Subject: Air-powered assist arm for pillar mounting

We build handling aids to order, one customer at a time, and expect to sell about 20 of these a year. Our customers move filled tanks by hand and their backs suffer. We need a hand-guided pneumatic assist manipulator that hangs on a concrete pillar and leaves the floor free for trucks.

The load is up to 40 kg. Within one job every tank weighs the same. Each sits in a steel carrier, 420 to 490 mm long and 180 mm over its two side rails. The rails are 20 mm high and open underneath.

The pillars are 600 mm wide and up to half a degree out of plumb. At any height the arm should reach 2.5 m from the middle of the pillar's face, anywhere in the half circle in front. It should lift through 1.1 m and turn the tank through 270 degrees. Parked, it must stay put and stand out no more than 750 mm in front of the pillar. The whole machine may weigh 250 kg.

One hand should raise or lower the load with no more than 50 N, at up to 0.3 m/s. Reckon with 200 lifts a day, 250 days a year, for ten years.

There is dry air at 7 bar indoors, but no electricity at the pillar. If the supply fails or a hose comes off, the tank must stay gripped and sink no more than 100 mm. Nobody may be able to release it in mid-air with the buttons. The air system should follow ISO 4414.

This is a middle-priced machine. We are a steel fabrication and machining shop. We can't pay for moulds, patterns or dies, and two fitters do all the assembly.

## Design

**What 40 kg at full stretch asks**

The load is 392 N. At 3.06 m from the pillar pivot it makes 1.2 kN m, and I estimate 2.0 kN m more for the arm itself. The shoulder therefore carries about 3.2 kN m of tilting, and the elbow about 1.5 kN m. Ten years at 200 lifts a day is 500,000 lifts, so the welds near the elbow are a fatigue case.

**A level first arm, and a forearm that lifts**

A rope balancer on a jib would be cheaper, but a tank on a rope swings and can't be pushed squarely into place. The arm has to be rigid.

The lift could sit in the first link or in the second. In the first, the cylinder also raises everything beyond the elbow: about 110 kg at 1.33 m, or 1.4 kN m. In the forearm it needs 1.2 kN m. I keep the first arm level and make the forearm a parallelogram, which holds the gripper upright.

The forearm is 1480 mm between pins and swings from 30 degrees down to 22 up. That gives 1480 × (0.500 + 0.375) = 1.29 m of lift.

Stacking the folded arms would cost height. Instead the elbow axis stands 110 mm beside the first arm's centreline. Both tubes are 80 mm wide, so they fold side by side with at least 30 mm between their faces.

**One pressure for the whole lift**

The forearm, head and gripper need an estimated 0.64 kN m with the forearm level, and the load adds 392 N × 1.48 m = 0.58 kN m. The cylinder's lever is then 274 mm, so it must push with 4.45 kN. A 100 mm bore would need 0.57 MPa, more than the 0.5 MPa to which I let the supply down. A 125 mm bore needs 0.36 MPa.

The pins are placed so that this pressure hardly changes. The load's lever shrinks with the cosine of the angle, which calls for cylinder levers of 237 mm at the bottom and 254 at the top. The geometry gives 231 and 255. At the bottom, the forearm's own weight, which hangs below the pins, makes up for about half of the difference. I estimate 9 N of imbalance at the tool, still to be tested. The 240 mm stroke ends the lift both ways.

**Three swivels moved by hand**

Each swivel has two tapered roller bearings, set by a locknut. At the shoulder the outer faces of the cones are 114 mm apart, so each 32014 carries about 3.2 / 0.114 = 28 kN. The elbow has 32010 bearings, the wrist 32006. The spindles are tempered 42CrMo4. The load turns with them, so the cones may slide on and the cups are pressed in.

No swivel has a motor. Spring-applied, air-released disc brakes park them. With two pads, 1 kN and a friction of 0.4 at 95 mm, the shoulder holds 76 N m. Half a degree out of plumb asks 3.2 kN m × sin 0.5° = 28 N m. The elbow holds 72 N m and the wrist 42.

**Tubes, and the web at the elbow**

The first arm is a 120 × 80 × 5 tube of S355. Its section modulus is about 59,000 mm³, so 3.2 kN m gives 54 MPa. The forearm is 100 × 80 × 4, and the tie rod runs inside it.

A slanted web closes the first arm and carries the elbow housing beside it. As the forearm swings from side to side, it twists this web to and fro. At 25 mm thick and 140 high, 1.5 kN m gives about 58 MPa of shear; at 16 mm it would be over 130. The web is bevelled on both sides and welded through to the housing. A loaded swing from one side to the other reverses the shear, a range of about 116 MPa. The weld's fatigue life has to be worked out for that before release, and then tested.

**Hooking the carrier, not squeezing it**

A 40 mm cylinder gives 0.63 kN at 0.5 MPa. On its 42 mm lever that is 26 N m. Fingers 100 mm long would squeeze with 260 N, and friction of 0.2 would hold 52 N a side against the 196 needed. So two bars with five hardened pins each swing 54 degrees inward and hook under the rails. The rail then presses a bar's pins with 196 / sin 54° = 242 N, 40 mm from its axis when the carrier hangs centred, or about 10 N m.

Four pads land on the rails and set the depth, so the pins pass 4.5 mm under them.

**Logic without electricity**

All control is by air valves, most of them in a locked box on the bracket. The higher balance pressure comes only when both grip cylinders have finished their stroke and a valve feels a rail. The release button opens the pins only at the empty setting, or when two opposite corners of the carrier stand and the lift pressure has fallen.

A check valve on each grip cylinder keeps the pins shut without supply. Blocking valves on both lift ports shut when air fails or Stop is pressed. If the lift hose comes off, a load check shuts below 0.15 MPa. If part of the hose holds more than that, a flow fuse shuts at 300 l/min. The fastest loaded lift, 0.39 m/s, takes about 245.

**Making twenty a year**

Castings would need patterns, so plates are laser-cut and welded to sawn tube and turned housings. Tabs, slots and spigots locate many of them. Welding distorts, so the elbow and wrist bearing seats and the pin holes are finished afterwards. The shoulder housing is bolted on, so its seats are ground in one holding. Cylinders, calipers, bearings, valves and rod ends are bought.

**Hoses over the joints**

Fourteen tubes run in one 26 mm sleeve along the tops of both arms. A post on the first arm holds it clear of the shoulder's brake disc. Four tubes go down the square wrist post and through a 16 mm bore in the wrist spindle to the gripper.

**Hanging it with two fitters**

The bracket is anchored first, with the shoulder housing already under its shelf. The first arm is raised into it from below and held by the locknut. Two 18 mm holes in the brake disc let a key reach the housing's screws later. Carrier, forearm, tie rod, head and cylinder are pinned together on a bench, then slid over the elbow housing, and the elbow spindle drops in. The wrist and gripper follow as one unit. Whether two fitters can manage isn't shown: the weight of each unit, and the hoist or lift table to raise it, are still to be worked out.

For service, the lift has a bleed screw, the reservoir a dump cock, each grip check a manual release, and the supply a lockable shut-off.

**Check against the brief**

- Load 40 kg: met by calculation. At the bottom of the lift, where the lever is shortest, 0.5 MPa gives 6.1 kN × 231 mm = 1.4 kN m, against 1.22 × cos 30° = 1.1 needed.
- Reach 2.5 m: met. It is 3.06 m from the shoulder axis when level and 2.86 m at the bottom of the lift.
- Lift 1.1 m: met, 1.29 m.
- Half circle, and 270 degrees of turn: met, 213 and 340 degrees.
- Parked within 750 mm in front of the pillar: met, about 650 mm.
- Staying put when half a degree out of plumb: met by calculation at the three swivels. With the air off, the lift rests on trapped air, and its leakage is to be tested.
- Mass 250 kg: about 200 kg estimated, to be weighed.
- Hand force of 50 N, and 0.3 m/s: to be tested.
- 500,000 lifts: not shown. The web's weld has to be calculated first, then tested.
- Carriers of 420 to 490 mm: met. The end plates stand 500 mm apart. The shortest carrier, pushed against one of them, still reaches 170 mm beyond the middle, past the valves at 150. The bars' axes are 250 mm apart, for 180 mm over the rails.
- No electricity: met.
- Grip kept on air failure, and no release in mid-air by button: provided for, to be tested.
- Sinking under 100 mm: 45 mm estimated, to be tested.
- ISO 4414: isolation and venting are provided; the assessment is still to be done.
- Middle price: not costed.

Weak spots, four of which must be mended before I release the machine for building; the model still lacks all four of these changes:

- There is one loaded preset, so a customer with mixed weights isn't served.
- The cylinder has no rod lock. A load lost under Stop lets the tool rise about 0.2 m on trapped air. That can strike a face, so a spring-applied rod lock must clamp the rod whenever the blocking valves shut, and let go only when the cylinder's pressure matches the load again, or the arm would drop or leap. It needs a hand release that gives way slowly, so that the bleed screw can still lower the arm; its force and its length between the pins have to be worked out.
- The shoulder buffers absorb about 70 J, which a loaded, outstretched arm reaches at roughly 23 degrees a second. A faster swing hits hard. At 3.06 m that is 1.2 m/s, a walking pace, so longer, softer stops sized for the fastest loaded swing must replace these buffers and meet the arm earlier, in the 16 degrees it has to spare at each end of the half circle. The elbow's buffers take only about 41 J before the tubes meet, and must be resized too.
- The handle rides on the forearm. When level it is about as high as the first arm's underside, so hanging the arm above head height puts the handle high too. A longer wrist post must carry gripper, handle and buttons lower, so that the first arm and the lift cylinder, which hangs lower at the elbow, clear heads; its length and sway have to be worked out.
- In the plate's outer holes the top two anchors would stand only 40 mm from the edge of a 600 mm pillar. If the edge breaks out the arm can fall, so all eight anchors sit in the inner holes, 100 mm from the edge, and the outer holes stay empty. The pull on the top two is modest, an estimated 2.5 kN each, but the concrete must be checked on site.
- Parked, the forearm lies under the bracket, so the elbow has to be opened before the arm is lifted or swung out. Otherwise the forearm strikes the bracket, or the gripper the pillar. An interlock or buffers must guard against this; which of them is still to be worked out.

design.py (build123d, millimetres) builds the pieces and their assembly, and ends with product, the parts list, where each made piece names the folder of its shop programs. Its other words: bodies: what moves as one, the first standing still; joins: how the copies of a body hold; joints: a tree, each at 0 in the pose drawn; stops: copies that meet at the end of a range; loops: pins that close a linkage; cables: drawn only; order: each copy with the way it comes from, and how far; show: about six seconds of the product at work; stands: false if it is held, hung or bolted down; mounted: what a wall, door or bench holds; carries: the load of its use; yearly: how many are made in a year; spec: the ratings, loads, sizes and flows of such a product; drives: what moves each axis; tools: tool points with their payload. Part 1 of 4:

FILE: design.py
"""Pillar-mounted pneumatic assist manipulator with a pin gripper.

A level first arm swings under a wall bracket. At its end an elbow carrier turns the forearm, a parallelogram
that one air cylinder balances. The wrist turns a gripper with two rows of pins. Each swivel has a disc brake.
"""

from math import asin, acos, atan2, cos, degrees, hypot, radians, sin, tan

from build123d import *


# ---------------------------------------------------------------- axes
SHOULDER_Y = -150  # shoulder axis, from the pillar's face
ARM_L, ARM_ASIDE = 1325, 110  # elbow axis, along the first arm and beside it, so that the arms fold side by side
LIFT_X, LIFT_Z = 175, 589  # upper lift pin, from the elbow axis and above the gripper's pin tips, from which all heights count
FORE_L, TIE_DROP = 1480, 108  # long and short side of the parallelogram
WRIST_X = 75  # wrist axis, from the outer pins
ARM_ANGLE, ELBOW_ANGLE, WRIST_ANGLE = 16.5, 182, -1  # as parked
ELBOW_SWING, WRIST_SWING = 296, 340  # parked, both arms lie on their buffers
# The strokes end both ranges. At the top of the lift the gripper turns 29 mm clear of the button box; the pins stand plumb when open, and shut inward
LIFT_RANGE, GRIP_RANGE, CYL_SWING = (-30, 22), (-54, 0), (-36, 22)

# ---------------------------------------------------------------- fits and threads
CONE_PLAY, SEAT_GRIP = 0.02, 0.03  # g6 and N7 bearing seats, on the diameter: the load turns with the spindles, so the cones slide on, as in a wheel hub
DOWEL_GRIP, BUSH_GRIP = 0.03, 0.04
SLIP, PIN_PLAY, BUSH_PLAY = 0.04, 0.02, 0.06  # pilots, hinge pins and sliding bushes, off the shaft
LEAD_IN, SPINDLE_EDGE = 0.6, 1
TAB_PLAY = 0.2  # of a tab or spigot in its laser-cut slot or hole
PITCH = {4: 0.7, 5: 0.8, 6: 1, 8: 1.25, 10: 1.5, 12: 1.75, 16: 2, 20: 2.5}
TAP_DRILL = {4: 3.3, 5: 4.2, 6: 5, 8: 6.8, 10: 8.5, 16: 14}
CLEAR = {4: 4.5, 5: 5.5, 6: 6.6, 8: 9, 10: 11, 16: 17.5, 20: 22}
CLINCH_HOLE = {4: 5.4, 5: 6.4}
DRILL_PAST = 3  # pitches of drilled hole under a blind thread
DRILL_POINT = 118
# Socket and hexagon screws are class 10.9. Every screw and stud that has no locknut, tab or patch is fitted with medium thread locker

# ---------------------------------------------------------------- wall bracket
WALL, WALL_T, WALL_R, WALL_Z = 600, 16, 55, 887
WALL_OUTER, WALL_INNER, WALL_ROW, WALL_TOP = 260, 200, 150, 125  # columns and rows of anchor holes
WALL_HOLES = [(s * x, z) for x in (WALL_OUTER, WALL_INNER) for s in (-1, 1) for z in (-WALL_OUTER, -WALL_ROW, 0, WALL_ROW, WALL_OUTER)]
WALL_HOLES += [(x, WALL_OUTER) for x in (-WALL_TOP, 0, WALL_TOP)]
ANCHORS = [(s * WALL_INNER, z) for s in (-1, 1) for z in (WALL_OUTER, 0, -WALL_ROW, -WALL_OUTER)]  # the outer columns are too near a 600 mm pillar's edges
ANCHOR_L, ANCHOR_OUT = 190, 48  # M20 resin anchors
SHELF_W, SHELF_T, SHELF_Z, SHELF_FRONT, SHELF_R = 240, 20, 732, 110, 5
SHELF_BACK = -SHOULDER_Y - WALL_T
SHELF_TOP = SHELF_Z + SHELF_T
GUSSET_T, GUSSET_L, GUSSET_H, GUSSET_NOSE = 12, 238, 315, 12
GUSSET_HOLE, GUSSET_HOLE_AT = 80, (102, 72)
BOX_TILT = 35
TAB_T, TAB_W, TAB_R, TAB_FOOT, TAB_L, TAB_Y, TAB_FREE = 5, 120, 6, 30, 106, -250, 24
TAB_HOLES = [(x, y) for x in (-50, 50) for y in (16, 72)]  # from the box's back
# A buffer gives about 2.3 kN a mm. The first arm is 3.3 degrees off a 600 mm pillar when it meets one, which is 8 mm of squeeze, or 70 J;
# at the elbow it has 3.2 degrees, 6 mm or 41 J before the tubes meet. The loaded arm brings 11 J at 0.5 m/s
BUFFER_D, BUFFER_H, BUFFER_THREAD, BUFFER_STUD = 40, 20, 8, 9
STOP_BAR, STOP_Z, STOP_R = 40, 607, 140
RIB_T, RIB_H, RIB_END = 16, 44, 162
STOP_SIDE = RIB_T / 2 + BUFFER_H
STOP_L = (SHELF_BACK - STOP_R * sin(radians(ARM_ANGLE))) / cos(radians(ARM_ANGLE)) - STOP_SIDE

# ---------------------------------------------------------------- swivels
# Tapered roller bearings to ISO 355 (bore, outside, width, cup), seals to DIN 3760 (shaft, bore, width),
# locknuts and tab washers to DIN 981 and DIN 5406 (thread, pitch, outside, height, washer, key)
SHOULDER_BEARING, SHOULDER_SEAL, SHOULDER_NUT = (70, 110, 25, 19), (80, 110, 10), (70, 2, 92, 12, 1.5, 8)
ELBOW_BEARING, ELBOW_SEAL, ELBOW_NUT = (50, 80, 20, 15.5), (60, 80, 8), (50, 1.5, 70, 11, 1.25, 6)
WRIST_BEARING, WRIST_SEAL, WRIST_NUT = (30, 55, 17, 13), (40, 55, 7), (30, 1.5, 45, 7, 1.25, 5)
WASHER_TAB, KEY_ROOM = {70: 3.5, 50: 2.5, 30: 2.5}, 0.5  # how far the tab of MB14, MB10 and MB6 stands in, and the keyway's room under it
SEAL_GAP, RELIEF_W = 2, 4
DISC_T, DISC_PLAY = 5, 0.4

SH_D, SH_L, SH_Z, SH_MID = 130, 149, 688, 100  # shoulder housing
SH_FLANGE, SH_FLANGE_T, SH_PCD, SH_WASHER_T = 200, 14, 170, 3  # the screws end 2 mm under the shelf's top, clear of the box bracket
SH_LOWER = SHOULDER_SEAL[2] + SEAL_GAP + SHOULDER_BEARING[2]  # depths of the seats
SH_UPPER = 48
SH_CAP_T, SH_CAP_SPIGOT, SH_CAP_PCD = 6, 3, 120
SH_DISC, SH_DISC_Z = 230, 663
SH_KEY_WAY = 18  # two holes in the disc, which the arm's swing brings under each of the housing's screws
SH_HEAD_T, SH_PILOT, SH_PILOT_L, SH_BOLTS = 18, 60, 9, 106  # spindle flange
SH_SPINDLE_Z = SH_DISC_Z + DISC_T
HUB_NECK, HUB_BORE, HUB_T = 80, 30, 18
HUB_SPIGOT, HUB_SPIGOT_L, HUB_BEVEL = 60, 11, 8  # 3.2 kN m at full reach is 65 MPa in the neck

EL_D, EL_L, EL_Z, EL_MID = 100, 146, 433, 72  # elbow housing
EL_SEAT = ELBOW_SEAL[2] + SEAL_GAP + ELBOW_BEARING[2]
EL_DISC, EL_HEAD, EL_HEAD_T, EL_PILOT, EL_BOLTS = 220, 94, 28, 50, 78
EL_GAP, EL_BUSH_PROUD = 2, 4  # between the housing and the carrier's plates, and of the bush under the bottom plate

WR_D, WR_L, WR_Z, WR_MID = 66, 90, -270, 49  # wrist housing, from the upper pin
WR_LOWER, WR_UPPER = WRIST_SEAL[2] + SEAL_GAP + WRIST_BEARING[2], 38
WR_DISC, WR_HEAD, WR_HEAD_T, WR_BORE, WR_GAP = 200, 108, 12, 16, 2
WR_SPINDLE_Z = WR_Z - WR_GAP - WR_HEAD_T
WR_DISC_Z = WR_SPINDLE_Z - DISC_T
FLANGE_D, FLANGE_T, FLANGE_PCD, FLANGE_SPIGOT, FLANGE_BORE, FLANGE_PLAY = 104, 8, 84, 7, 30, 0.2
FLANGE_HOLES = [(FLANGE_PCD / 2 * cos(radians(a)), FLANGE_PCD / 2 * sin(radians(a))) for a in (60, 90, 120, 240, 270, 300)]
PEG_D, PEG_L, WR_STOP_T, WR_STOP_H, WR_STOP_END = 8, 24, 8, 26, 53
PEG_R = (PEG_D + WR_STOP_T) / 2 / sin(radians(180 - WRIST_SWING / 2))

# Calipers with two opposed pistons, which springs apply and air releases
# From the rim and the middle of the disc: inward, outward, width, above, below
CALIPER, WRIST_CALIPER = (43, 22, 64, 28, 28), (42, 37, 56, 43.5, 36)
PAD_T, PAD_GAP, PAD_GUIDE, PAD_IN = 3, 1, 8, (6, 3, 8)  # a pad lies within its jaw's tip, the disc's rim and the jaw's sides
SPRING_CUP = (28, -29, -16)  # in the wrist caliper's lower jaw: diameter, from, to
CALIPER_HOLES = (-15, 15)  # a caliper is centred on its disc in the play of these screws, and at the wrist by a shim
SH_CALIPER_ANGLE, HOLDER_T, HOLDER_H, HOLDER_NOSE = 20, 10, 60, 25
HOLDER_R = SH_DISC / 2 + CALIPER[1]
HOLDER_L = (SHELF_BACK - (HOLDER_R + HOLDER_T / 2) * sin(radians(SH_CALIPER_ANGLE))) / cos(radians(SH_CALIPER_ANGLE))
WR_BRACKET_T, WR_BRACKET_W, SHIM_T = 5, 60, 1
WR_BRACKET_Z = WR_DISC_Z + DISC_T / 2 + WRIST_CALIPER[3] + SHIM_T
WR_CALIPER_HOLES, WR_PORTS, PORT_HOLE = [(-8, -20), (-8, 20)], [(-28, 0), (22, -16)], 14

# ---------------------------------------------------------------- first arm
ARM_W, ARM_H, ARM_WALL, ARM_R, ARM_Z, ARM_TAIL = 80, 120, 5, 10, 447, 86
ARM_TOP, ARM_CAP_T = ARM_Z + ARM_H, 5
SADDLE_W, SADDLE_T, SADDLE_BACK, SADDLE_FRONT = 110, 16, 75, 175
HUB_Z = ARM_TOP + SADDLE_T
WEB_ANGLE, WEB_T, WEB_H, WEB_Z, WEB_L, WEB_VENT = 150, 25, 140, 437, 330, (235, 70)
WEB_BEVEL = 11  # on both sides, for the K weld to the elbow housing
WEB_SLANT = 180 - WEB_ANGLE
ARM_END = ARM_L - ARM_ASIDE / tan(radians(WEB_SLANT)) - WEB_T / 2 / sin(radians(WEB_SLANT))
HORN_R, HORN_W, HORN_H = EL_DISC / 2 + CALIPER[1], 28, 76  # carries the elbow's caliper
ARM_CLIPS, FORE_CLIPS, CLIP_REACH = (470, 740, 1010), (380, 800, 1270), 24
SLEEVE_D, ARM_SLEEVE_Y, FORE_SLEEVE_Y = 26, 0, 21
GUIDE_T, GUIDE_W, GUIDE_L, GUIDE_NOSE, GUIDE_LEAN = 10, 60, 88, 10, 30  # the sleeve post; its length is from its foot to the clamp's screws
GUIDE_FOOT, GUIDE_SCREWS = (208, -19), (-23, 23)
GUIDE_CLAMP_L, GUIDE_CLAMP_T = 20, 4

# ---------------------------------------------------------------- elbow carrier and parallelogram
FORK, CHEEK_T = 100, 10  # between the cheeks of carrier and head
SPAN = FORK + 2 * CHEEK_T
TOP_T, BOTTOM_T, BACK_T, BACK_X = 12, 16, 10, 128
CARRIER_TAB = 40  # locates the top and bottom plates in the back
TOP_Z, BOTTOM_Z = EL_Z + EL_L + EL_GAP, EL_Z - EL_GAP - BOTTOM_T
EL_SPINDLE_Z = TOP_Z + TOP_T
EL_DISC_Z = EL_SPINDLE_Z + EL_HEAD_T
EL_BUSH_Z = BOTTOM_Z - EL_BUSH_PROUD
STOP_PIN_W, STOP_PIN_H, EL_BUFFER_Z = 40, 50, 458
STOP_PIN_R, STOP_SLANT = BACK_X - STOP_PIN_W / 2, 180 - ELBOW_SWING / 2
STOP_PIN_HALF = (STOP_PIN_R * sin(radians(STOP_SLANT)) - WEB_T / 2 - BUFFER_H) / cos(radians(STOP_SLANT))
EL_BUFFER_R = STOP_PIN_R * cos(radians(STOP_SLANT)) + STOP_PIN_HALF * sin(radians(STOP_SLANT))
CHEEK_BACK, CHEEK_FRONT, CHEEK_TOP, CHEEK_KNEE, CHEEK_WAIST, CHEEK_HEEL, CHEEK_FOOT_R = 39, 28, 35, -128, (-24, -186), 70, 27
PIN_D, TIE_PIN_D, PIN_THREAD = 25, 20, 16
CAP_D, CAP_T, CAP_SINK = 36, 6, 13.5
PIVOT_BEARING = (25, 47, 16)  # 3005-2RS: a hand's push against the elbow's stop loads one with 8 kN
BOSS_D, BOSS_MID, BOSS_SPIGOT, SPACER_D, EYE_SPACER_D = 57, 41, 3, 32, 40
SPACER_STEP, SPACER_FLOAT = 4, 1  # a spacer's collar stands off the bearing, and lies loosely in the bore that centres it
FORE_W, FORE_H, FORE_WALL, FORE_R, FORE_TOP, FORE_START = 80, 100, 4, 8, -50, 95
FORE_BOTTOM = FORE_TOP - FORE_H
NECK_T, NECK_R, NECK_HOLE = 8, 35, 53
EL_NECK_END, EL_NECK_TOP, EL_NECK_THROAT = 215, -45, 40
WR_NECK_END, WR_NECK_START, WR_NECK_TOP, WR_NECK_KNEE, WR_NECK_THROAT = 157, 85, -37, -72, 31
CYL_PIVOT_X, CYL_Z, ROD_PIN_X, ROD_PIN_Z = -10, -274, 610, -282  # so placed, one pressure balances the whole lift
CYL_L = hypot(ROD_PIN_X - CYL_PIVOT_X, CYL_Z - ROD_PIN_Z)
LUG_T, LUG_GAP, LUG_PLAY, LUG_R, LUG_ROOT = 10, 38, 0.5, 28, (22, 92)
LUG_PAD_L, LUG_PAD_W, LUG_PAD_T, LUG_TAB = 150, 76, 10, (30, 6)
ROD_END = (50, 25, 77, 30)  # SI20 to DIN ISO 12240-4: eye, ball width, length, shank
TIE_D, TIE_WALL, STUD_THREAD, STUD_IN, STUD_COLLAR, STUD_SPIGOT, TIE_NUT_H = 25, 3, 46, 28, 10, 25, 10
STUD_X = ROD_END[2] - STUD_IN
TIE_START = STUD_X + STUD_THREAD + STUD_COLLAR

# Lift cylinder, 125 bore, of the short series that is made for balancers, with its eye on the rear cap
CYL_BORE, CYL_STROKE, CYL_SQUARE, CYL_BODY, CYL_EYE, CYL_EYE_W, CYL_ROD = 125, 240, 140, 345, 35, 70, 32
CYL_REAR_CAP, CYL_FRONT_CAP, CYL_NOSE, CYL_TIES, CYL_PORT_IN = 30, 40, 4, 110, 15
CYL_PORT_RIB, CUSHION_D, CUSHION_AT = 28, 9, 32  # the front cap's rib round its port; a cushion screw beside each port
ROD_CLOSED, ROD_THREAD, EYE_L, EYE_NUT_H = 387, 54, 81, 13.5
ROD_SHOULDER = CYL_L - 96
ROD_OUT = ROD_SHOULDER - ROD_CLOSED
CYL_PORTS = (CYL_EYE + CYL_REAR_CAP - CYL_PORT_IN, CYL_EYE + CYL_BODY - CYL_FRONT_CAP + CYL_PORT_IN)

# ---------------------------------------------------------------- handle and buttons
HANDLE_D, HANDLE_WALL, HANDLE_R, HANDLE_Y, HANDLE_Z, HANDLE_ENDS = 20, 2, 80, 190, -128, (715, 1348)
SHEET_T, SHEET_R, CORNER_GAP = 1.5, 1.5, 0.1
PANEL_L, PANEL_H, PANEL_DEPTH, PANEL_AT = 295, 77, 72, (1040, 205, -206.5)  # the button box and the middle of its face
BUTTON_HOLE, BUTTON_PITCH = 22.5, 55
BUTTONS = [BUTTON_PITCH * k for k in (2, 1, 0, -1, -2)]  # run, stop, grip, brake, release
PANEL_NOTCH, PANEL_GROMMET, PANEL_SCREW = (70, 20), (20, 54), 13
CLAMP_T, CLAMP_X, CLAMP_D, CLAMP_FOOT, CLAMP_SCREWS, CLAMP_SLIT, CLAMP_EAR = 15, 130, 40, 18, 15, 1, 11
CLAMP_DROP = HANDLE_Z - PANEL_AT[2] - PANEL_H / 2
COVER_LIP, COVER_PLAY = 22, 0.3
STRIP_L, STRIP_W, STRIP_T = 288, 24, 4

# ---------------------------------------------------------------- wrist head
HEAD_TOP, HEAD_BOTTOM, HEAD_BACK, HEAD_T = 24, -130, 28, 10
POST, POST_WALL, POST_R = 50, 4, 6
HEAD_X = WRIST_X - POST / 2 - HEAD_T
POST_Z = WR_Z + WR_L + FLANGE_T
CLAMP_PLATE_W, CLAMP_PLATE_T = 82, 8  # its six screws, at 10 N m, hold the post with ten times the load
HEAD_MID = (HEAD_TOP + HEAD_BOTTOM) / 2
HEAD_HOLES = [(y, HEAD_MID + 65 * k) for y in (-30, 30) for k in (-1, 0, 1)]

# ---------------------------------------------------------------- gripper
BEAM_L, BEAM_W, BEAM_H, BEAM_Z, BEAM_SLOTS, BEAM_THREAD = 500, 80, 40, -368, 20, 20  # slot 8 profile
SLOT_W, SLOT_LIP, SLOT_ROOM, SLOT_SIDE, SLOT_DEPTH = 8.2, 4.3, 20, 2, 12.2
MOUNT_L, MOUNT_W, MOUNT_T, MOUNT_HOSE = 140, 70, 8, 20
MOUNT_Z = BEAM_Z + BEAM_H / 2
MOUNT_POST_L = WR_DISC_Z - FLANGE_T - MOUNT_Z - MOUNT_T
MOUNT_HOSE_UP = 15  # low enough for the hoses to pass under the wrist's caliper
MOUNT_HOSE_Z = MOUNT_Z + MOUNT_T + MOUNT_HOSE_UP
DRIVER_WAY = 9  # holes and notches through which a hexagon key reaches the next screws
MOUNT_HOLES = [(x, y) for x in (-55, 55) for y in (-BEAM_SLOTS, BEAM_SLOTS)]
END_T, END_HALF, END_CROWN, END_TOP, END_SHOULDER, END_BOTTOM = 6, 146, 49, 21, -64, -143
END_SHOULDER_R, END_CORNER_R, END_HOLE, END_HOLE_AT = 55, 20, 42, (115, -80)
END_SLOT_W, END_SLOTS = 24, [(-68, -19, -119), (0, -36, -125), (68, -19, -119)]
BAR_AF, BAR_Y, BAR_Z, BAR_PLAY, BAR_THREAD = 22, 125, -490, 0.5, 20
BUSH = (12, 14, 20, 1)  # bore, outside, flange and its thickness
BAR_L = BEAM_L - 2 * (BUSH[3] + BAR_PLAY)
GRIP_PIN_D, GRIP_PIN_OUT, GRIP_PIN_IN, GRIP_PIN_PITCH = 8, 88, 15, 100
GRIP_PIN_AF, GRIP_PIN_COLLAR, GRIP_PIN_TIP, GRIP_PIN_RELIEF = 13, 5, (4, 6), 2
GRIP_PINS = [GRIP_PIN_PITCH * k for k in range(-2, 3)]
CROSS_T, CROSS_PAD, CROSS_ARM, CROSS_REACH = 6, (62, 36), (16, 84), 168
CROSS_Z = BEAM_Z - BEAM_H / 2 - CROSS_T
CROSS_HOLES = [(x, y) for x in (-45, 45) for y in (-BEAM_SLOTS, BEAM_SLOTS)]
CROSS_RIB_T, CROSS_RIB_H, CROSS_RIB_X, CROSS_RIB_SPAN = 5, 23, 21, (-112, 30)
GRIP_X, GRIP_PIVOT, FORK_HOLES = 50, (-135, -426), 23  # each cylinder works the bar on the other side
LEVER_T, LEVER_HALF, LEVER_H, LEVER_PIN, LEVER_SEAT = 12, 16, 50, (-23, 38), 2
CLEVIS_PIN, CLEVIS_W, CLEVIS_L = 12, 24, 48  # ISO 8140, M12 x 1.25
GRIP_RUN, GRIP_FALL = BAR_Y + LEVER_PIN[0] - GRIP_PIVOT[0], GRIP_PIVOT[1] - BAR_Z - LEVER_PIN[1]
GRIP_L = hypot(GRIP_RUN, GRIP_FALL)
GRIP_BORE, GRIP_STROKE, GRIP_D, GRIP_BODY, GRIP_ROD, GRIP_PORTS = 40, 40, 45, (18, 140), 16, (40, 126)
# The load's carrier is 420 to 490 long and 180 over its rails, which are 20 high. Four pads land on the rails, and the pins shut 4.5 mm clear under them.
# Three pads carry a valve, 150 from the middle; the shortest carrier, pushed against the far end plate, still reaches to 170.
# The present valve feels a rail as it hangs on the pins: pushed aside until the other rail meets its pad, it hangs 9 mm down, and the valve is open to 14.
# The two seat valves stand at opposite corners, and open only while their rails lie within 2 mm of the pads
DEPTH_L, DEPTH_W, DEPTH_T, DEPTH_Y, DEPTH_Z = 115, 30, 8, 80, -486
FEELER_IN, FEELER_THREAD, PRESENT_OUT, PRESENT_OPENS, SEAT_OUT, SEAT_OPENS = 100, (12, 1), 16, 2, 3, 1

# ---------------------------------------------------------------- control box
BOX_W, BOX_H, BOX_DEPTH, DOOR_LIP, DOOR_GAP = 250, 300, 115, 16, 7
DOOR_Y = BOX_DEPTH + DOOR_GAP + DOOR_LIP
FRAME_W, COLLAR_H, GASKET_T, GASKET_W = 22, 18, 5, 10
BOX_RIM = BOX_DEPTH - SHEET_T  # the frame lies on the tray's rim and is welded round its edge
HINGE_IN, HINGE_Y, HINGE_T, HINGE_R, HINGE_REACH, HINGE_HOLE, DOOR_SWING = 8.5, 129.5, 4, 4.5, 22, 5.3, 100
LOCK_AT, LOCK_PLATE, LOCK_HOLE = (72, 155), (26, 85), 20
BOARD_W, BOARD_H, BOARD_T, STANDOFF_H, STANDOFF_D = 200, 250, 5, 10, 7.1
STANDOFFS = [(x, y) for x in (-90, 90) for y in (-115, 115)]
DRAIN, DRAIN_AT = 8, (80, 40)
INLET_HOLE, INLET_AT = 16.5, (30, 262)  # in the left wall, from the back and from the bottom
OUTLET_THREAD, OUTLET_AT, BREATHER_THREAD, BREATHER_AT = 40, (80, 42), 25, (80, 255)  # in the right wall
FILTER_AT, FILTER_OUT, FILTER_HOLES = (52, 152), 40, [(-36, 36), (36, 36)]
# Air units on the valve panel: where each stands, and its two screws from there
TANK_AT, TANK_HOLES = (-10, 62), [(-45, -31), (45, -31)]
MANIFOLD_AT, MANIFOLD_HOLES = (0, 112), [(-30, -16), (30, -16)]
CHECK_AT, CHECK_HOLES = (-88, -10), [(0, -24), (0, 24)]
SILENCER_AT, SILENCER_HOLES = (84, 62), [(0, -18), (0, 18)]
REGULATORS, REGULATOR_HOLES = [(-58, -19), (-20, -19)], [(-11, -23), (11, -23)]
BOOSTER_AT, BOOSTER_HOLES = (62, -8), [(-16, -31), (16, -31)]
LOWERING_AT, VALVE_W, VALVE_PITCH, VALVE_HOLES = (16, -9), 16, 17, [(0, -33), (0, 33)]
VALVES = [(VALVE_PITCH * (k - 4.5), -86) for k in range(10)]  # brake, memory, interlock, load, unload, selector, guard, delay, run, pressure
UNIT_FOOT = 3
UNITS = [([TANK_AT], TANK_HOLES), ([CHECK_AT], CHECK_HOLES), ([MANIFOLD_AT], MANIFOLD_HOLES), ([SILENCER_AT], SILENCER_HOLES),
         (REGULATORS, REGULATOR_HOLES), ([BOOSTER_AT], BOOSTER_HOLES), ([LOWERING_AT, *VALVES], VALVE_HOLES)]
UNIT_HOLES = [(x + u, y + v) for spots, screws in UNITS for x, y in spots for u, v in screws]
MANIFOLD_PORTS = [(14 * (k - 3), 0) for k in range(7)]
VALVE_PORTS = [(0, 22 - 11 * k) for k in range(5)]

UP, DOWN = (Align.CENTER, Align.CENTER, Align.MIN), (Align.CENTER, Align.CENTER, Align.MAX)
CUT = Mode.SUBTRACT


# ================================================================ features
def outline(corners):
    """A closed outline; a third number rounds that corner."""
    with BuildSketch(mode=Mode.PRIVATE) as sketch:
        Polygon(*[c[:2] for c in corners], align=None)
        for x, y, r in (c for c in corners if len(c) == 3):
            fillet(sketch.vertices().sort_by_distance((x, y, 0))[0], r)
    return sketch.sketch


def mirrored(half):
    """The corners of a right half, followed by those of the left."""
    return half + [(-c[0], *c[1:]) for c in reversed(half)]


def tangent(point, r, turn):
    """Where a line from the point touches a circle about the origin."""
    a = atan2(point[1], point[0]) + turn * acos(r / hypot(*point))
    return r * cos(a), r * sin(a)


def circle_of(pcd, count, start=0):
    return [(pcd / 2 * cos(radians(start + 360 * k / count)), pcd / 2 * sin(radians(start + 360 * k / count))) for k in range(count)]


def aim(point, way):
    """A place whose z points that way."""
    return Location(Plane(origin=point, z_dir=way))


def on_face(spots, z):
    return [Pos(x, y, z) for x, y in spots]


def holes(spots, d):
    """Round holes in the open sketch."""
    with Locations(*spots):
        Circle(d / 2, mode=CUT)


def bore(places, d, depth):
    """Flat-ended holes, down from each place."""
    with Locations(*places):
        Cylinder(d / 2, depth, align=DOWN, mode=CUT)


def tap_blind(places, d, depth):
    """Threads down from each place, with the drilled hole and its point below."""
    core, drilled = TAP_DRILL[d] / 2, depth + DRILL_PAST * PITCH[d]
    section = [(0, 0, 0), (d / 2, 0, 0), (d / 2, 0, -depth), (core, 0, -depth), (core, 0, -drilled), (0, 0, -drilled - core / tan(radians(DRILL_POINT / 2)))]
    with Locations(*places):
        add(Solid.revolve(Face(Wire.make_polygon(section)), 360, Axis.Z), mode=CUT)


def contour(steps, side, c=LEAD_IN):
    """(r, z) along a turned face. steps: (diameter, z where it starts) in turn, then the z where the last ends.
    side: 1 outside, -1 in a bore. Outer corners are chamfered; a step under 1 mm is a gentle taper."""
    *rings, end = steps
    points = [(rings[0][0] / 2 - side * c, rings[0][1]), (rings[0][0] / 2, rings[0][1] + c)]
    for (before, _), (after, z) in zip(rings, rings[1:]):
        a, b = before / 2, after / 2
        rises = side * (b - a) > 0
        if abs(b - a) < 1:
            points += [(a, z - 2), (b, z)] if rises else [(a, z), (b, z + 2)]
        else:
            points += [(a, z), (b - side * c, z), (b, z + c)] if rises else [(a, z - c), (a - side * c, z), (b, z)]
    return points + [(rings[-1][0] / 2, end - c), (rings[-1][0] / 2 - side * c, end)]


def section(outside, inside=None, c=LEAD_IN):
    """Half the section of a turned piece, in the XZ plane."""
    outer = contour(outside, 1, c)
    inner = contour(inside, -1, c) if inside else [(0, outer[0][1]), (0, outer[-1][1])]
    return half_section(outer + inner[::-1])


def half_section(points):
    return Face(Wire.make_polygon([(r, 0, z) for r, z in points]))


def flat(sketch, t):
    """A plate with nothing but what the laser cuts."""
    with BuildPart() as part:
        extrude(sketch, amount=t, dir=(0, 0, 1))
    return part.part


def turned(outside, inside=None, c=LEAD_IN):
    with BuildPart() as part:
        revolve(section(outside, inside, c), Axis.Z)
    return part.part


def box_section(plane, w, h, wall, r):
    with BuildSketch(plane, mode=Mode.PRIVATE) as sketch:
        RectangleRounded(w, h, r)
        RectangleRounded(w - 2 * wall, h - 2 * wall, r - wall, mode=CUT)
    return sketch.sketch


def tray(length, width, depth, sides=(0, 90, 180, 270)):
    """Sheet with its floor on z = 0 and its sides folded up; they meet corner to corner."""
    bend = SHEET_R + SHEET_T
    folded = lambda a: bend if a in sides else 0
    with BuildPart(mode=Mode.PRIVATE) as part:
        Box(length - 2 * folded(0), width - 2 * folded(90), SHEET_T, align=UP)
        for angle in sides:
            out, along = (length / 2, width / 2) if angle % 180 == 0 else (width / 2, length / 2)
            neighbour = folded((angle + 90) % 360)
            with BuildSketch(Plane.XZ.rotated((0, 0, angle))):
                with Locations((out - bend, bend)):
                    Circle(bend)
                    Circle(SHEET_R, mode=CUT)
                    Rectangle(bend, bend, align=(Align.MIN, Align.MAX), mode=Mode.INTERSECT)
            extrude(amount=along - neighbour, both=True)
            with Locations(Rot(0, 0, angle) * Pos(out - SHEET_T / 2, 0, bend)):
                Box(SHEET_T, 2 * (along - (SHEET_T + CORNER_GAP if neighbour else 0)), depth - bend, align=UP)
    return part.part


def key_depth(nut):
    return WASHER_TAB[nut[0]] + KEY_ROOM


def key_slot(nut, top, length):
    """The keyway for a tab washer, down from a spindle's threaded end; it has its full width over that length."""
    d, key = nut[0], nut[5]
    with BuildSketch(Plane.YZ.offset(d / 2 - key_depth(nut)), mode=Mode.PRIVATE) as sketch:
        with Locations((0, top)):
            SlotCenterToCenter(2 * length, key, rotation=90)
    extrude(sketch.sketch, amount=key_depth(nut) + 1, mode=CUT)


def cone_seats(bearing, first, second, nut_at):
    """The steps of a spindle between the outer faces of its two cones, and on to the locknut's thread."""
    d, width = bearing[0], bearing[2]
    return [(d - CONE_PLAY, first), (d - 1, first + width), (d - CONE_PLAY, second - width), (d, nut_at + 1)]


def relief(nut, z):
    """The groove in which a spindle's thread ends."""
    r, root = nut[0] / 2 + 1, nut[0] / 2 - 0.8 * nut[1]
    revolve(half_section([(root, z), (r, z), (r, z + RELIEF_W), (root, z + RELIEF_W)]), Axis.Z, mode=CUT)


# ================================================================ wall bracket
def make_wall_plate():
    with BuildPart() as part:
        with BuildSketch():
            RectangleRounded(WALL, WALL, WALL_R)
            holes(WALL_HOLES, CLEAR[20])
        extrude(amount=WALL_T)
    return part.part


SH_HOLES = circle_of(SH_PCD, 6, 90)


def make_shelf():
    with BuildPart() as part:
        with BuildSketch():
            add(outline(mirrored([(SHELF_W / 2, -SHELF_FRONT, SHELF_R), (SHELF_W / 2, SHELF_BACK)])))
            holes([(0, 0)], SH_D + DISC_PLAY)
            holes(SH_HOLES, 16)
        extrude(amount=SHELF_T)
    return part.part


def make_gusset():
    with BuildPart() as part:
        with BuildSketch():
            add(outline([(0, 0), (GUSSET_L, 0), (GUSSET_L, GUSSET_NOSE), (GUSSET_NOSE, GUSSET_H), (0, GUSSET_H)]))
            holes([GUSSET_HOLE_AT], GUSSET_HOLE)
        extrude(amount=GUSSET_T)
    return part.part


TAB_SLOPE = Pos(0, 0, TAB_R + TAB_T) * Rot(-BOX_TILT, 0, 0) * Pos(0, 0, -TAB_R)  # upper face, where the bend ends


def make_box_bracket():
    with BuildPart() as part:
        with BuildSketch(Plane.YZ):
            with Locations((0, TAB_R + TAB_T)):
                Circle(TAB_R + TAB_T)
                Circle(TAB_R, mode=CUT)
                Polygon((0, 0), (-3 * TAB_R * tan(radians(BOX_TILT)), -3 * TAB_R), (0, -3 * TAB_R), align=None, mode=Mode.INTERSECT)
        extrude(amount=TAB_W / 2, both=True)
        Box(TAB_W, TAB_FOOT, TAB_T, align=(Align.CENTER, Align.MIN, Align.MIN))
        with Locations(TAB_SLOPE):
            Box(TAB_W, TAB_L, TAB_T, align=(Align.CENTER, Align.MAX, Align.MAX))
        bore([TAB_SLOPE * Pos(x, -TAB_FREE - y) for x, y in TAB_HOLES], CLEAR[5], TAB_T)
    return part.part


def make_caliper_holder():
    """Flat bar along x, mitred to the wall plate."""
    mitre = HOLDER_T / 2 * tan(radians(SH_CALIPER_ANGLE))
    with BuildPart() as part:
        with BuildSketch():
            Polygon((-HOLDER_NOSE, -HOLDER_T / 2), (HOLDER_L - mitre, -HOLDER_T / 2), (HOLDER_L + mitre, HOLDER_T / 2), (-HOLDER_NOSE, HOLDER_T / 2), align=None)
        extrude(amount=HOLDER_H / 2, both=True)
        bore([aim((0, HOLDER_T / 2, z), (0, 1, 0)) for z in CALIPER_HOLES], CLEAR[8], HOLDER_T)
    return part.part


def make_stop_post():
    """Square bar along x, mitred to the wall plate."""
    mitre = STOP_BAR / 2 * tan(radians(ARM_ANGLE))
    with BuildPart() as part:
        with BuildSketch():
            Polygon((0, -STOP_BAR / 2), (STOP_L - mitre, -STOP_BAR / 2), (STOP_L + mitre, STOP_BAR / 2), (0, STOP_BAR / 2), align=None)
        extrude(amount=STOP_BAR / 2, both=True)
        tap_blind([aim((0, 0, 0), (-1, 0, 0))], BUFFER_THREAD, BUFFER_STUD + 3)
    return part.part


# ================================================================ shoulder
SH_SEAT = SHOULDER_BEARING[1] - SEAT_GRIP
SH_HOUSING = ([(SH_D, 0), (SH_FLANGE, SHELF_Z - SH_FLANGE_T - SH_Z), (SH_D, SHELF_Z - SH_Z), SH_L],
              [(SH_SEAT, 0), (SH_MID, SH_LOWER), (SH_SEAT, SH_L - SH_UPPER), SH_L])
SH_CAP_HOLES, SH_CAP_THREAD = circle_of(SH_CAP_PCD, 4, 45), 12


def make_shoulder_housing():
    with BuildPart() as part:
        revolve(section(*SH_HOUSING), Axis.Z)
        bore(on_face(SH_HOLES, SHELF_Z - SH_Z), CLEAR[16], SH_FLANGE_T)
        tap_blind(on_face(SH_CAP_HOLES, SH_L), 5, SH_CAP_THREAD)
    return part.part


SH_CAP = [(SHOULDER_BEARING[1] - 2 * SLIP, -SH_CAP_SPIGOT), (SH_D, 0), SH_CAP_T]


def make_shoulder_cap():
    with BuildPart() as part:
        revolve(section(SH_CAP), Axis.Z)
        bore(on_face(SH_CAP_HOLES, SH_CAP_T), CLEAR[5], SH_CAP_T)
    return part.part


SH_CONES = (SH_Z + SH_LOWER - SHOULDER_BEARING[2], SH_Z + SH_L - SH_UPPER + SHOULDER_BEARING[2])  # their outer faces
SH_SEATS = [z - SH_SPINDLE_Z for z in SH_CONES]
SH_SPINDLE = [(SH_PILOT - SLIP, -SH_PILOT_L), (SH_D, 0), (SHOULDER_SEAL[0], SH_HEAD_T), *cone_seats(SHOULDER_BEARING, *SH_SEATS, SH_SEATS[1]), SH_SEATS[1] + 17]
SH_BOLT_HOLES = circle_of(SH_BOLTS, 8, 22.5)


def make_shoulder_spindle():
    with BuildPart() as part:
        revolve(section(SH_SPINDLE, c=SPINDLE_EDGE), Axis.Z)
        relief(SHOULDER_NUT, SH_SEATS[1] - RELIEF_W + 1)
        key_slot(SHOULDER_NUT, SH_SPINDLE[-1], SH_SPINDLE[-1] - SH_SEATS[1])
        bore(on_face(SH_BOLT_HOLES, SH_HEAD_T), 10, SH_HEAD_T)
    return part.part


def disc(d, pilot, spots, screw, ways=(), way_d=DRIVER_WAY):
    with BuildPart() as part:
        with BuildSketch():
            Circle(d / 2)
            holes([(0, 0)], pilot + DISC_PLAY)
            holes(spots, CLEAR[screw])
            for way in ways:
                holes([way], way_d)
        extrude(amount=DISC_T)
    return part.part


def make_shoulder_disc():
    return disc(SH_DISC, SH_PILOT, SH_BOLT_HOLES, 10, circle_of(SH_PCD, 2, 90), SH_KEY_WAY)


HUB_L = SH_DISC_Z - HUB_Z
HUB_OUTSIDE = contour([(HUB_SPIGOT, -HUB_SPIGOT_L), (HUB_NECK, 0), (SH_D, HUB_L - HUB_T), HUB_L], 1)
HUB_OUTSIDE[3:5] = [(HUB_NECK / 2 - HUB_BEVEL, 0), (HUB_NECK / 2, HUB_BEVEL)]
HUB_INSIDE = contour([(HUB_BORE, -HUB_SPIGOT_L), (SH_PILOT, HUB_L - DISC_T), HUB_L], -1)


def make_hub():
    """Its spigot passes into the saddle and is welded from below; above, the neck's bevel is welded full, and the toe is dressed."""
    with BuildPart() as part:
        revolve(half_section(HUB_OUTSIDE + HUB_INSIDE[::-1]), Axis.Z)
        bore(on_face(SH_BOLT_HOLES, HUB_L), CLEAR[10], HUB_T)
    return part.part


# ================================================================ first arm
def make_saddle():
    half = SADDLE_W / 2
    with BuildPart() as part:
        with BuildSketch():
            add(outline([(-SADDLE_BACK, -half, 10), (SADDLE_FRONT, -half, 30), (SADDLE_FRONT, half, 30), (-SADDLE_BACK, half, 10)]))
            holes([(0, 0)], HUB_SPIGOT + 2 * TAB_PLAY)
        extrude(amount=SADDLE_T)
    return part.part


def make_stop_rib():
    """Meets the shoulder's buffers; its inner corner clears the hub's weld."""
    root, weld = HUB_NECK / 2, 10
    return flat(outline([(root + weld, 0), (RIB_END, 0), (RIB_END, RIB_H, 4), (root, RIB_H), (root, weld)]), RIB_T)


def make_arm_tube():
    """Its mitre is welded through to the web; the welder grinds the feather edge back square, which opens a 60 degree groove."""
    with BuildPart() as part:
        extrude(box_section(Plane.YZ.offset(-ARM_TAIL), ARM_W, ARM_H, ARM_WALL, ARM_R), amount=ARM_L)
        split(bisect_by=Plane(origin=(ARM_END, 0, 0), z_dir=(sin(radians(WEB_SLANT)), cos(radians(WEB_SLANT)), 0)), keep=Keep.BOTTOM)
        bore([Pos(x, ARM_SLEEVE_Y + CLIP_REACH, ARM_H / 2) for x in ARM_CLIPS], 4, ARM_WALL)
    return part.part


def make_arm_cap():
    with BuildPart() as part:
        with BuildSketch():
            RectangleRounded(ARM_W - 2, ARM_H - 2, ARM_R - 1)
        extrude(amount=ARM_CAP_T)
    return part.part


def make_sleeve_post():
    """Flat bar along x, mitred to the arm's top. It holds the sleeve up, outside the brake disc, and leans toward the loop."""
    mitre = GUIDE_T / 2 * tan(radians(GUIDE_LEAN))
    with BuildPart() as part:
        with BuildSketch():
            Polygon((-GUIDE_NOSE, -GUIDE_T / 2), (GUIDE_L - mitre, -GUIDE_T / 2), (GUIDE_L + mitre, GUIDE_T / 2), (-GUIDE_NOSE, GUIDE_T / 2), align=None)
        extrude(amount=GUIDE_W / 2, both=True)
        bore([aim((0, GUIDE_T / 2, z), (0, 1, 0)) for z in GUIDE_SCREWS], 4, GUIDE_T)
    return part.part


EL_CALIPER_Z = EL_DISC_Z + DISC_T / 2
HORN_HOLES = [EL_CALIPER_Z + z - WEB_Z for z in CALIPER_HOLES]
WEB_BUFFER, VENT_D = (EL_BUFFER_R, EL_BUFFER_Z - WEB_Z), 6
HORN_BACK, HORN_TOP = HORN_R + HORN_W, WEB_H + HORN_H
WEB_CORNERS = [(EL_D / 2, 0), (WEB_L, 0, 4), (WEB_L, WEB_H, 4), (HORN_BACK, WEB_H, 10), (HORN_BACK, HORN_TOP, 4), (HORN_R, HORN_TOP), (HORN_R, WEB_H, 10), (EL_D / 2, WEB_H)]


def make_web():
    """Closes the arm's mitred end and carries the elbow housing beside it, on a K weld that is welded through and capped with 10 mm fillets."""
    with BuildPart() as part:
        with BuildSketch():
            add(outline(WEB_CORNERS))
            holes([WEB_BUFFER], BUFFER_THREAD)
            holes([WEB_VENT], VENT_D)
        extrude(amount=WEB_T)
        chamfer(part.edges().filter_by(Axis.Y).group_by(Axis.X)[0], WEB_BEVEL)
        bore([aim((HORN_BACK, y, WEB_T / 2), (1, 0, 0)) for y in HORN_HOLES], CLEAR[8], HORN_W)
    return part.part


# ================================================================ elbow
EL_SEAT_D = ELBOW_BEARING[1] - SEAT_GRIP
EL_HOUSING = ([(EL_D, 0), EL_L], [(EL_SEAT_D, 0), (EL_MID, EL_SEAT), (EL_SEAT_D, EL_L - EL_SEAT), EL_L])


def make_elbow_housing():
    return turned(*EL_HOUSING)


EL_CONES = (EL_Z + EL_SEAT - ELBOW_BEARING[2], EL_Z + EL_L - EL_SEAT + ELBOW_BEARING[2])
EL_SEATS = [EL_DISC_Z - z for z in EL_CONES[::-1]]  # the spindle hangs head up: its z runs down from the disc
EL_NUT_AT = EL_DISC_Z - EL_BUSH_Z
EL_SPINDLE = [(EL_PILOT, -DISC_T), (EL_HEAD, 0), (ELBOW_SEAL[0] - SLIP, EL_HEAD_T), *cone_seats(ELBOW_BEARING, *EL_SEATS, EL_NUT_AT), EL_NUT_AT + 15]
EL_BOLT_HOLES = circle_of(EL_BOLTS, 6, 30)


def make_elbow_spindle():
    with BuildPart() as part:
        revolve(section(EL_SPINDLE, c=SPINDLE_EDGE), Axis.Z)
        relief(ELBOW_NUT, EL_NUT_AT - RELIEF_W + 1)
        key_slot(ELBOW_NUT, EL_SPINDLE[-1], EL_SPINDLE[-1] - EL_NUT_AT)
        bore(on_face(EL_BOLT_HOLES, EL_HEAD_T), CLEAR[8], EL_HEAD_T)
    return part.part


EL_BUSH = ([(ELBOW_SEAL[0] - BUSH_PLAY, 0), EL_CONES[0] - EL_BUSH_Z], [(ELBOW_BEARING[0] + SLIP, 0), EL_CONES[0] - EL_BUSH_Z])


def make_elbow_bush():
    """Slides in the carrier's bottom plate, so that the locknut sets the bearings."""
    return turned(*EL_BUSH, SPINDLE_EDGE)


def make_elbow_disc():
    return disc(EL_DISC, EL_PILOT, EL_BOLT_HOLES, 8)


def carrier_plate(t, tapped=()):
    with BuildPart() as part:
        with BuildSketch():
            Circle(FORK / 2)
            Rectangle(BACK_X, FORK, align=(Align.MIN, Align.CENTER))
            Rectangle(BACK_X + BACK_T, CARRIER_TAB, align=(Align.MIN, Align.CENTER))
            holes([(0, 0)], ELBOW_SEAL[0])
            if tapped:
                holes(tapped, 8)
        extrude(amount=t)
    return part.part


def make_carrier_top():
    return carrier_plate(TOP_T, EL_BOLT_HOLES)


def make_carrier_bottom():
    return carrier_plate(BOTTOM_T)


def make_stop_pin():
    """Welded into the carrier's corner; its two ends are mitred to lie flat on the elbow's buffers."""
    mitre = STOP_PIN_W / 2 * tan(radians(STOP_SLANT))
    with BuildPart() as part:
        with BuildSketch():
            Polygon(*mirrored([(STOP_PIN_HALF - mitre, -STOP_PIN_W / 2), (STOP_PIN_HALF + mitre, STOP_PIN_W / 2)]), align=None)
        extrude(amount=STOP_PIN_H / 2, both=True)
    return part.part


def make_carrier_back():
    high, notch = EL_SPINDLE_Z - BOTTOM_Z, (CARRIER_TAB + TAB_PLAY) / 2
    return flat(outline(mirrored([(notch, BOTTOM_T), (notch, 0), (FORK / 2, 0), (FORK / 2, high), (notch, high), (notch, high - TOP_T)])), BACK_T)


CHEEK_HOLES = [(0, 0), (0, -TIE_DROP), (CYL_PIVOT_X, CYL_Z)]


def make_elbow_cheek():
    """Its waist clears the cylinder's rear cap at the top of the lift."""
    step, sole = BOTTOM_Z + BOTTOM_T - LIFT_Z, CYL_Z - CHEEK_FOOT_R
    toe = tangent((CHEEK_WAIST[0] - CYL_PIVOT_X, CHEEK_WAIST[1] - CYL_Z), CHEEK_FOOT_R, -1)
    with BuildPart() as part:
        with BuildSketch():
            add(outline([(-CHEEK_BACK, CHEEK_TOP, 30), (-CHEEK_BACK, step, 5), (-CHEEK_HEEL, step, 5), (-CHEEK_HEEL, sole, 45), (CYL_PIVOT_X, sole),
                         (CYL_PIVOT_X + toe[0], CYL_Z + toe[1]), (*CHEEK_WAIST, 10), (CHEEK_FRONT, CHEEK_KNEE, 30), (CHEEK_FRONT, CHEEK_TOP, 30)]))
            with Locations((CYL_PIVOT_X, CYL_Z)):
                Circle(CHEEK_FOOT_R)
            holes(CHEEK_HOLES, PIN_D)
        extrude(amount=CHEEK_T)
    return part.part


# ================================================================ pins of the parallelogram and the cylinder
def pin_steps(d, length):
    return [(d - PIN_PLAY, -length / 2), length / 2]


PIVOT_PIN, TIE_PIN, ROD_PIN = pin_steps(PIN_D, SPAN), pin_steps(TIE_PIN_D, SPAN), pin_steps(PIN_D, LUG_GAP + 2 * LUG_T)


def hinge_pin(steps):
    with BuildPart() as part:
        revolve(section(steps, c=1), Axis.Z)
        tap_blind([Pos(0, 0, steps[-1]), Rot(180, 0, 0) * Pos(0, 0, steps[-1])], 6, PIN_THREAD)
    return part.part


def make_pivot_pin():
    return hinge_pin(PIVOT_PIN)


def make_tie_pin():
    return hinge_pin(TIE_PIN)


def make_rod_pin():
    return hinge_pin(ROD_PIN)


PIN_CAP = [(CAP_D, 0), CAP_T]


def make_pin_cap():
    with BuildPart() as part:
        revolve(section(PIN_CAP), Axis.Z)
        with Locations((0, 0, CAP_T)):
            CounterSinkHole(CLEAR[6] / 2, CAP_SINK / 2, counter_sink_angle=90)
    return part.part


SPACER_EDGE, SIDE_PLAY = 0.5, 0.2
SPACER_BORE, PIVOT_SPACER_L, INNER_SPACER_L, TIE_SPACER_L = PIN_D + 0.5, (FORK - FORE_W) / 2 - SIDE_PLAY, FORE_W - 2 * PIVOT_BEARING[2], (SPAN - ROD_END[1]) / 2
PIVOT_SPACER = [(NECK_HOLE - SPACER_FLOAT, 0), (SPACER_D, PIVOT_SPACER_L - SPACER_STEP), PIVOT_SPACER_L], [(SPACER_BORE, 0), PIVOT_SPACER_L]
INNER_SPACER = ([(SPACER_D, 0), (BOSS_MID - SPACER_FLOAT, SPACER_STEP), (SPACER_D, INNER_SPACER_L - SPACER_STEP), INNER_SPACER_L],
                [(SPACER_BORE, 0), INNER_SPACER_L])
TIE_SPACER = [(PIN_D - SLIP, 0), TIE_SPACER_L], [(TIE_PIN_D + PIN_PLAY, 0), TIE_SPACER_L]
EYE_SPACER_L = (FORK - CYL_EYE_W) / 2 - LUG_PLAY


def make_pivot_spacer():
    """Its collar centres it in the gooseneck until the pin is in, and shields the bearing."""
    return turned(*PIVOT_SPACER, SPACER_EDGE)


def make_inner_spacer():
    """Its collar centres it in the boss."""
    return turned(*INNER_SPACER, SPACER_EDGE)


def make_tie_spacer():
    """A bush that is pushed in through the cheek, up to the rod end's ball."""
    return turned(*TIE_SPACER, SPACER_EDGE)


def make_eye_spacer():
    """A boss that is welded inside the cheek and reamed with it."""
    with BuildPart() as part:
        with BuildSketch():
            Circle(EYE_SPACER_D / 2)
            holes([(0, 0)], PIN_D)
        extrude(amount=EYE_SPACER_L)
    return part.part

# ================================================================ forearm
def make_forearm_tube():
    with BuildPart() as part:
        extrude(box_section(Plane.YZ.offset(FORE_START), FORE_W, FORE_H, FORE_WALL, FORE_R), amount=FORE_L - 2 * FORE_START)
        bore([Pos(x, FORE_SLEEVE_Y - CLIP_REACH, FORE_H / 2) for x in FORE_CLIPS], 4, FORE_WALL)
    return part.part


def gooseneck(corners):
    with BuildPart() as part:
        with BuildSketch():
            add(outline(corners))
            Circle(NECK_R)
            holes([(0, 0)], NECK_HOLE)
        extrude(amount=NECK_T)
    return part.part


def make_elbow_gooseneck():
    top = (EL_NECK_END, EL_NECK_TOP)
    return gooseneck([(FORE_START, FORE_BOTTOM, 4), (EL_NECK_END, FORE_BOTTOM, 4), top, tangent(top, NECK_R, 1), (0, -NECK_R), (FORE_START, -NECK_R, EL_NECK_THROAT)])


def make_wrist_gooseneck():
    top = (-WR_NECK_END, WR_NECK_TOP)
    return gooseneck([(-WR_NECK_END, FORE_BOTTOM, 4), (-WR_NECK_START, FORE_BOTTOM, 4), (-WR_NECK_START, WR_NECK_KNEE, 10), (-WR_NECK_THROAT, -NECK_R, 15),
                      (0, -NECK_R), tangent(top, NECK_R, -1), top])


BOSS_SEAT, BOSS_HALF, BOSS_PILOT = PIVOT_BEARING[1] - SEAT_GRIP, FORE_W / 2 + BOSS_SPIGOT, NECK_HOLE - TAB_PLAY
BOSS = ([(BOSS_PILOT, -BOSS_HALF), (BOSS_D, -FORE_W / 2), (BOSS_PILOT, FORE_W / 2), BOSS_HALF],
        [(BOSS_SEAT, -BOSS_HALF), (BOSS_MID, -INNER_SPACER_L / 2), (BOSS_SEAT, INNER_SPACER_L / 2), BOSS_HALF])


def make_pivot_boss():
    """A spigot at each end locates it in the goosenecks."""
    return turned(*BOSS)


def make_lug_pad():
    """Spreads the cylinder's push over the tube's wall; its slots locate the lugs."""
    with BuildPart() as part:
        with BuildSketch():
            RectangleRounded(LUG_PAD_L, LUG_PAD_W, 10)
            with GridLocations(0, LUG_GAP + LUG_T, 1, 2):
                Rectangle(LUG_TAB[0] + TAB_PLAY, LUG_T + TAB_PLAY, mode=CUT)
        extrude(amount=LUG_PAD_T)
    return part.part


def make_lug():
    root = FORE_BOTTOM - LUG_PAD_T - ROD_PIN_Z
    back, front = [(x, root) for x in LUG_ROOT]
    with BuildPart() as part:
        with BuildSketch():
            add(outline([front, back, tangent(back, LUG_R, 1), tangent(front, LUG_R, -1)]))
            Circle(LUG_R)
            with Locations((sum(LUG_ROOT) / 2, root)):
                Rectangle(*LUG_TAB, align=(Align.CENTER, Align.MIN))
            holes([(0, 0)], PIN_D)
        extrude(amount=LUG_T)
    return part.part


TIE_L = FORE_L - 2 * TIE_START


def make_tie_tube():
    with BuildPart() as part:
        with BuildSketch():
            Circle(TIE_D / 2)
            holes([(0, 0)], TIE_D - 2 * TIE_WALL)
        extrude(amount=TIE_L)
    return part.part


TIE_THREAD = (20, 1.5)
TIE_STUD = [(TIE_THREAD[0], 0), (TIE_D, STUD_THREAD), (TIE_D - 2 * TIE_WALL - 0.3, STUD_THREAD + STUD_COLLAR), STUD_THREAD + STUD_COLLAR + STUD_SPIGOT]


def make_tie_stud():
    with BuildPart() as part:
        revolve(section(TIE_STUD, c=1), Axis.Z)
        relief(TIE_THREAD, STUD_THREAD - RELIEF_W)
    return part.part


# ================================================================ handle and button box
HANDLE_FEET = (FORE_W / 2, FORE_W / 2 + NECK_T)  # one on the tube, one on the wrist's gooseneck


def make_handle():
    (a, b), (near, far) = HANDLE_ENDS, HANDLE_FEET
    with BuildPart() as part:
        with BuildLine():
            FilletPolyline((a, near), (a, HANDLE_Y), (b, HANDLE_Y), (b, far), radius=HANDLE_R)
        with BuildSketch(Plane(origin=(a, near, 0), z_dir=(0, 1, 0))):
            Circle(HANDLE_D / 2)
            holes([(0, 0)], HANDLE_D - 2 * HANDLE_WALL)
        sweep()
    return part.part


CLAMP_SINK, CLAMP_SINK_D, CLAMP_SEAT = 14, 11, 7.6


def clamp_screws(y):
    return [aim((x, y, CLAMP_T / 2), (0, 1, 0)) for x in (-CLAMP_SCREWS, CLAMP_SCREWS)]


def make_clamp_block():
    """The lower half of a split collar, with the foot that carries the button box."""
    with BuildPart() as part:
        with BuildSketch():
            Circle(CLAMP_D / 2)
            Rectangle(CLAMP_FOOT, CLAMP_DROP, align=(Align.CENTER, Align.MAX))
            holes([(0, 0)], HANDLE_D)
            split(bisect_by=Plane.XZ.offset(CLAMP_SLIT / 2), keep=Keep.TOP)
        extrude(amount=CLAMP_T)
        bore(clamp_screws(0), 4, CLAMP_D / 2)
        bore([aim((0, 0, CLAMP_T / 2), (0, 1, 0))], CLEAR[6], CLAMP_DROP)
        bore([aim((0, 0, CLAMP_T / 2), (0, 1, 0))], CLAMP_SINK_D, CLAMP_DROP - CLAMP_SINK)
    return part.part


def make_clamp_cap():
    with BuildPart() as part:
        with BuildSketch():
            Circle(CLAMP_D / 2)
            Rectangle(2 * CLAMP_SCREWS - CLAMP_SEAT, CLAMP_D, mode=Mode.INTERSECT)
            RectangleRounded(CLAMP_D, 2 * CLAMP_EAR, 1.5)  # ears for the screws
            holes([(0, 0)], HANDLE_D)
            split(bisect_by=Plane.XZ.offset(-CLAMP_SLIT / 2), keep=Keep.BOTTOM)
        extrude(amount=CLAMP_T)
        bore(clamp_screws(CLAMP_EAR), CLEAR[4], CLAMP_EAR)
    return part.part


PANEL_BOLTS = PANEL_AT[1] - HANDLE_Y  # from the face


def make_button_box():
    """Its face lies on z = 0 and its top toward +y."""
    top = lambda x, z: aim((x, PANEL_H / 2, z), (0, 1, 0))
    with BuildPart() as part:
        add(tray(PANEL_L, PANEL_H, PANEL_DEPTH))
        bore([Pos(x, 0, SHEET_T) for x in BUTTONS], BUTTON_HOLE, SHEET_T)
        bore([top(x, PANEL_BOLTS) for x in (-CLAMP_X, CLAMP_X)], CLEAR[6], SHEET_T)
        bore([top(0, PANEL_GROMMET[1])], PANEL_GROMMET[0], SHEET_T)
        bore([aim((s * PANEL_L / 2, 0, PANEL_DEPTH - PANEL_SCREW), (s, 0, 0)) for s in (-1, 1)], CLEAR[4], SHEET_T)
        with Locations((0, -PANEL_H / 2, PANEL_DEPTH)):
            Box(PANEL_NOTCH[0], 2 * SHEET_T, PANEL_NOTCH[1], align=DOWN, mode=CUT)
    return part.part


def make_button_strip():
    """Backs the box's top under the clamps, against a blow on the stop button."""
    with BuildPart() as part:
        with BuildSketch():
            RectangleRounded(STRIP_L, STRIP_W, 2)
            holes([(-CLAMP_X, 0), (CLAMP_X, 0)], CLEAR[6])
        extrude(amount=STRIP_T)
    return part.part


COVER_L, COVER_H = PANEL_L - 2 * SHEET_T, PANEL_H - 2 * (SHEET_T + COVER_PLAY)


def make_button_cover():
    """The back of the button box."""
    with BuildPart() as part:
        add(tray(COVER_L, COVER_H, COVER_LIP, sides=(0, 180)))
        bore([aim((s * COVER_L / 2, 0, PANEL_SCREW), (s, 0, 0)) for s in (-1, 1)], CLINCH_HOLE[4], SHEET_T)
    return part.part


# ================================================================ wrist
def make_wrist_cheek():
    with BuildPart() as part:
        with BuildSketch():
            add(outline([(-HEAD_BACK, HEAD_BOTTOM, 12), (HEAD_X, HEAD_BOTTOM), (HEAD_X, HEAD_TOP), (-HEAD_BACK, HEAD_TOP, 24)]))
            holes(CHEEK_HOLES[:2], PIN_D)
        extrude(amount=CHEEK_T)
    return part.part


def head_sized_plate(w, t, d):
    with BuildPart() as part:
        with BuildSketch():
            with Locations((0, HEAD_MID)):
                RectangleRounded(w, HEAD_TOP - HEAD_BOTTOM, 2)
            holes(HEAD_HOLES, d)
        extrude(amount=t)
    return part.part


def make_head_plate():
    return head_sized_plate(SPAN, HEAD_T, 8)


def make_clamp_plate():
    return head_sized_plate(CLAMP_PLATE_W, CLAMP_PLATE_T, CLEAR[8])


POST_L = HEAD_TOP - POST_Z


def make_wrist_post():
    with BuildPart() as part:
        extrude(box_section(Plane.XY, POST, POST, POST_WALL, POST_R), amount=POST_L)
    return part.part


POST_FLANGE = ([(WRIST_BEARING[1] - FLANGE_PLAY, -FLANGE_SPIGOT), (FLANGE_D, 0), FLANGE_T], [(FLANGE_BORE, -FLANGE_SPIGOT), FLANGE_T])
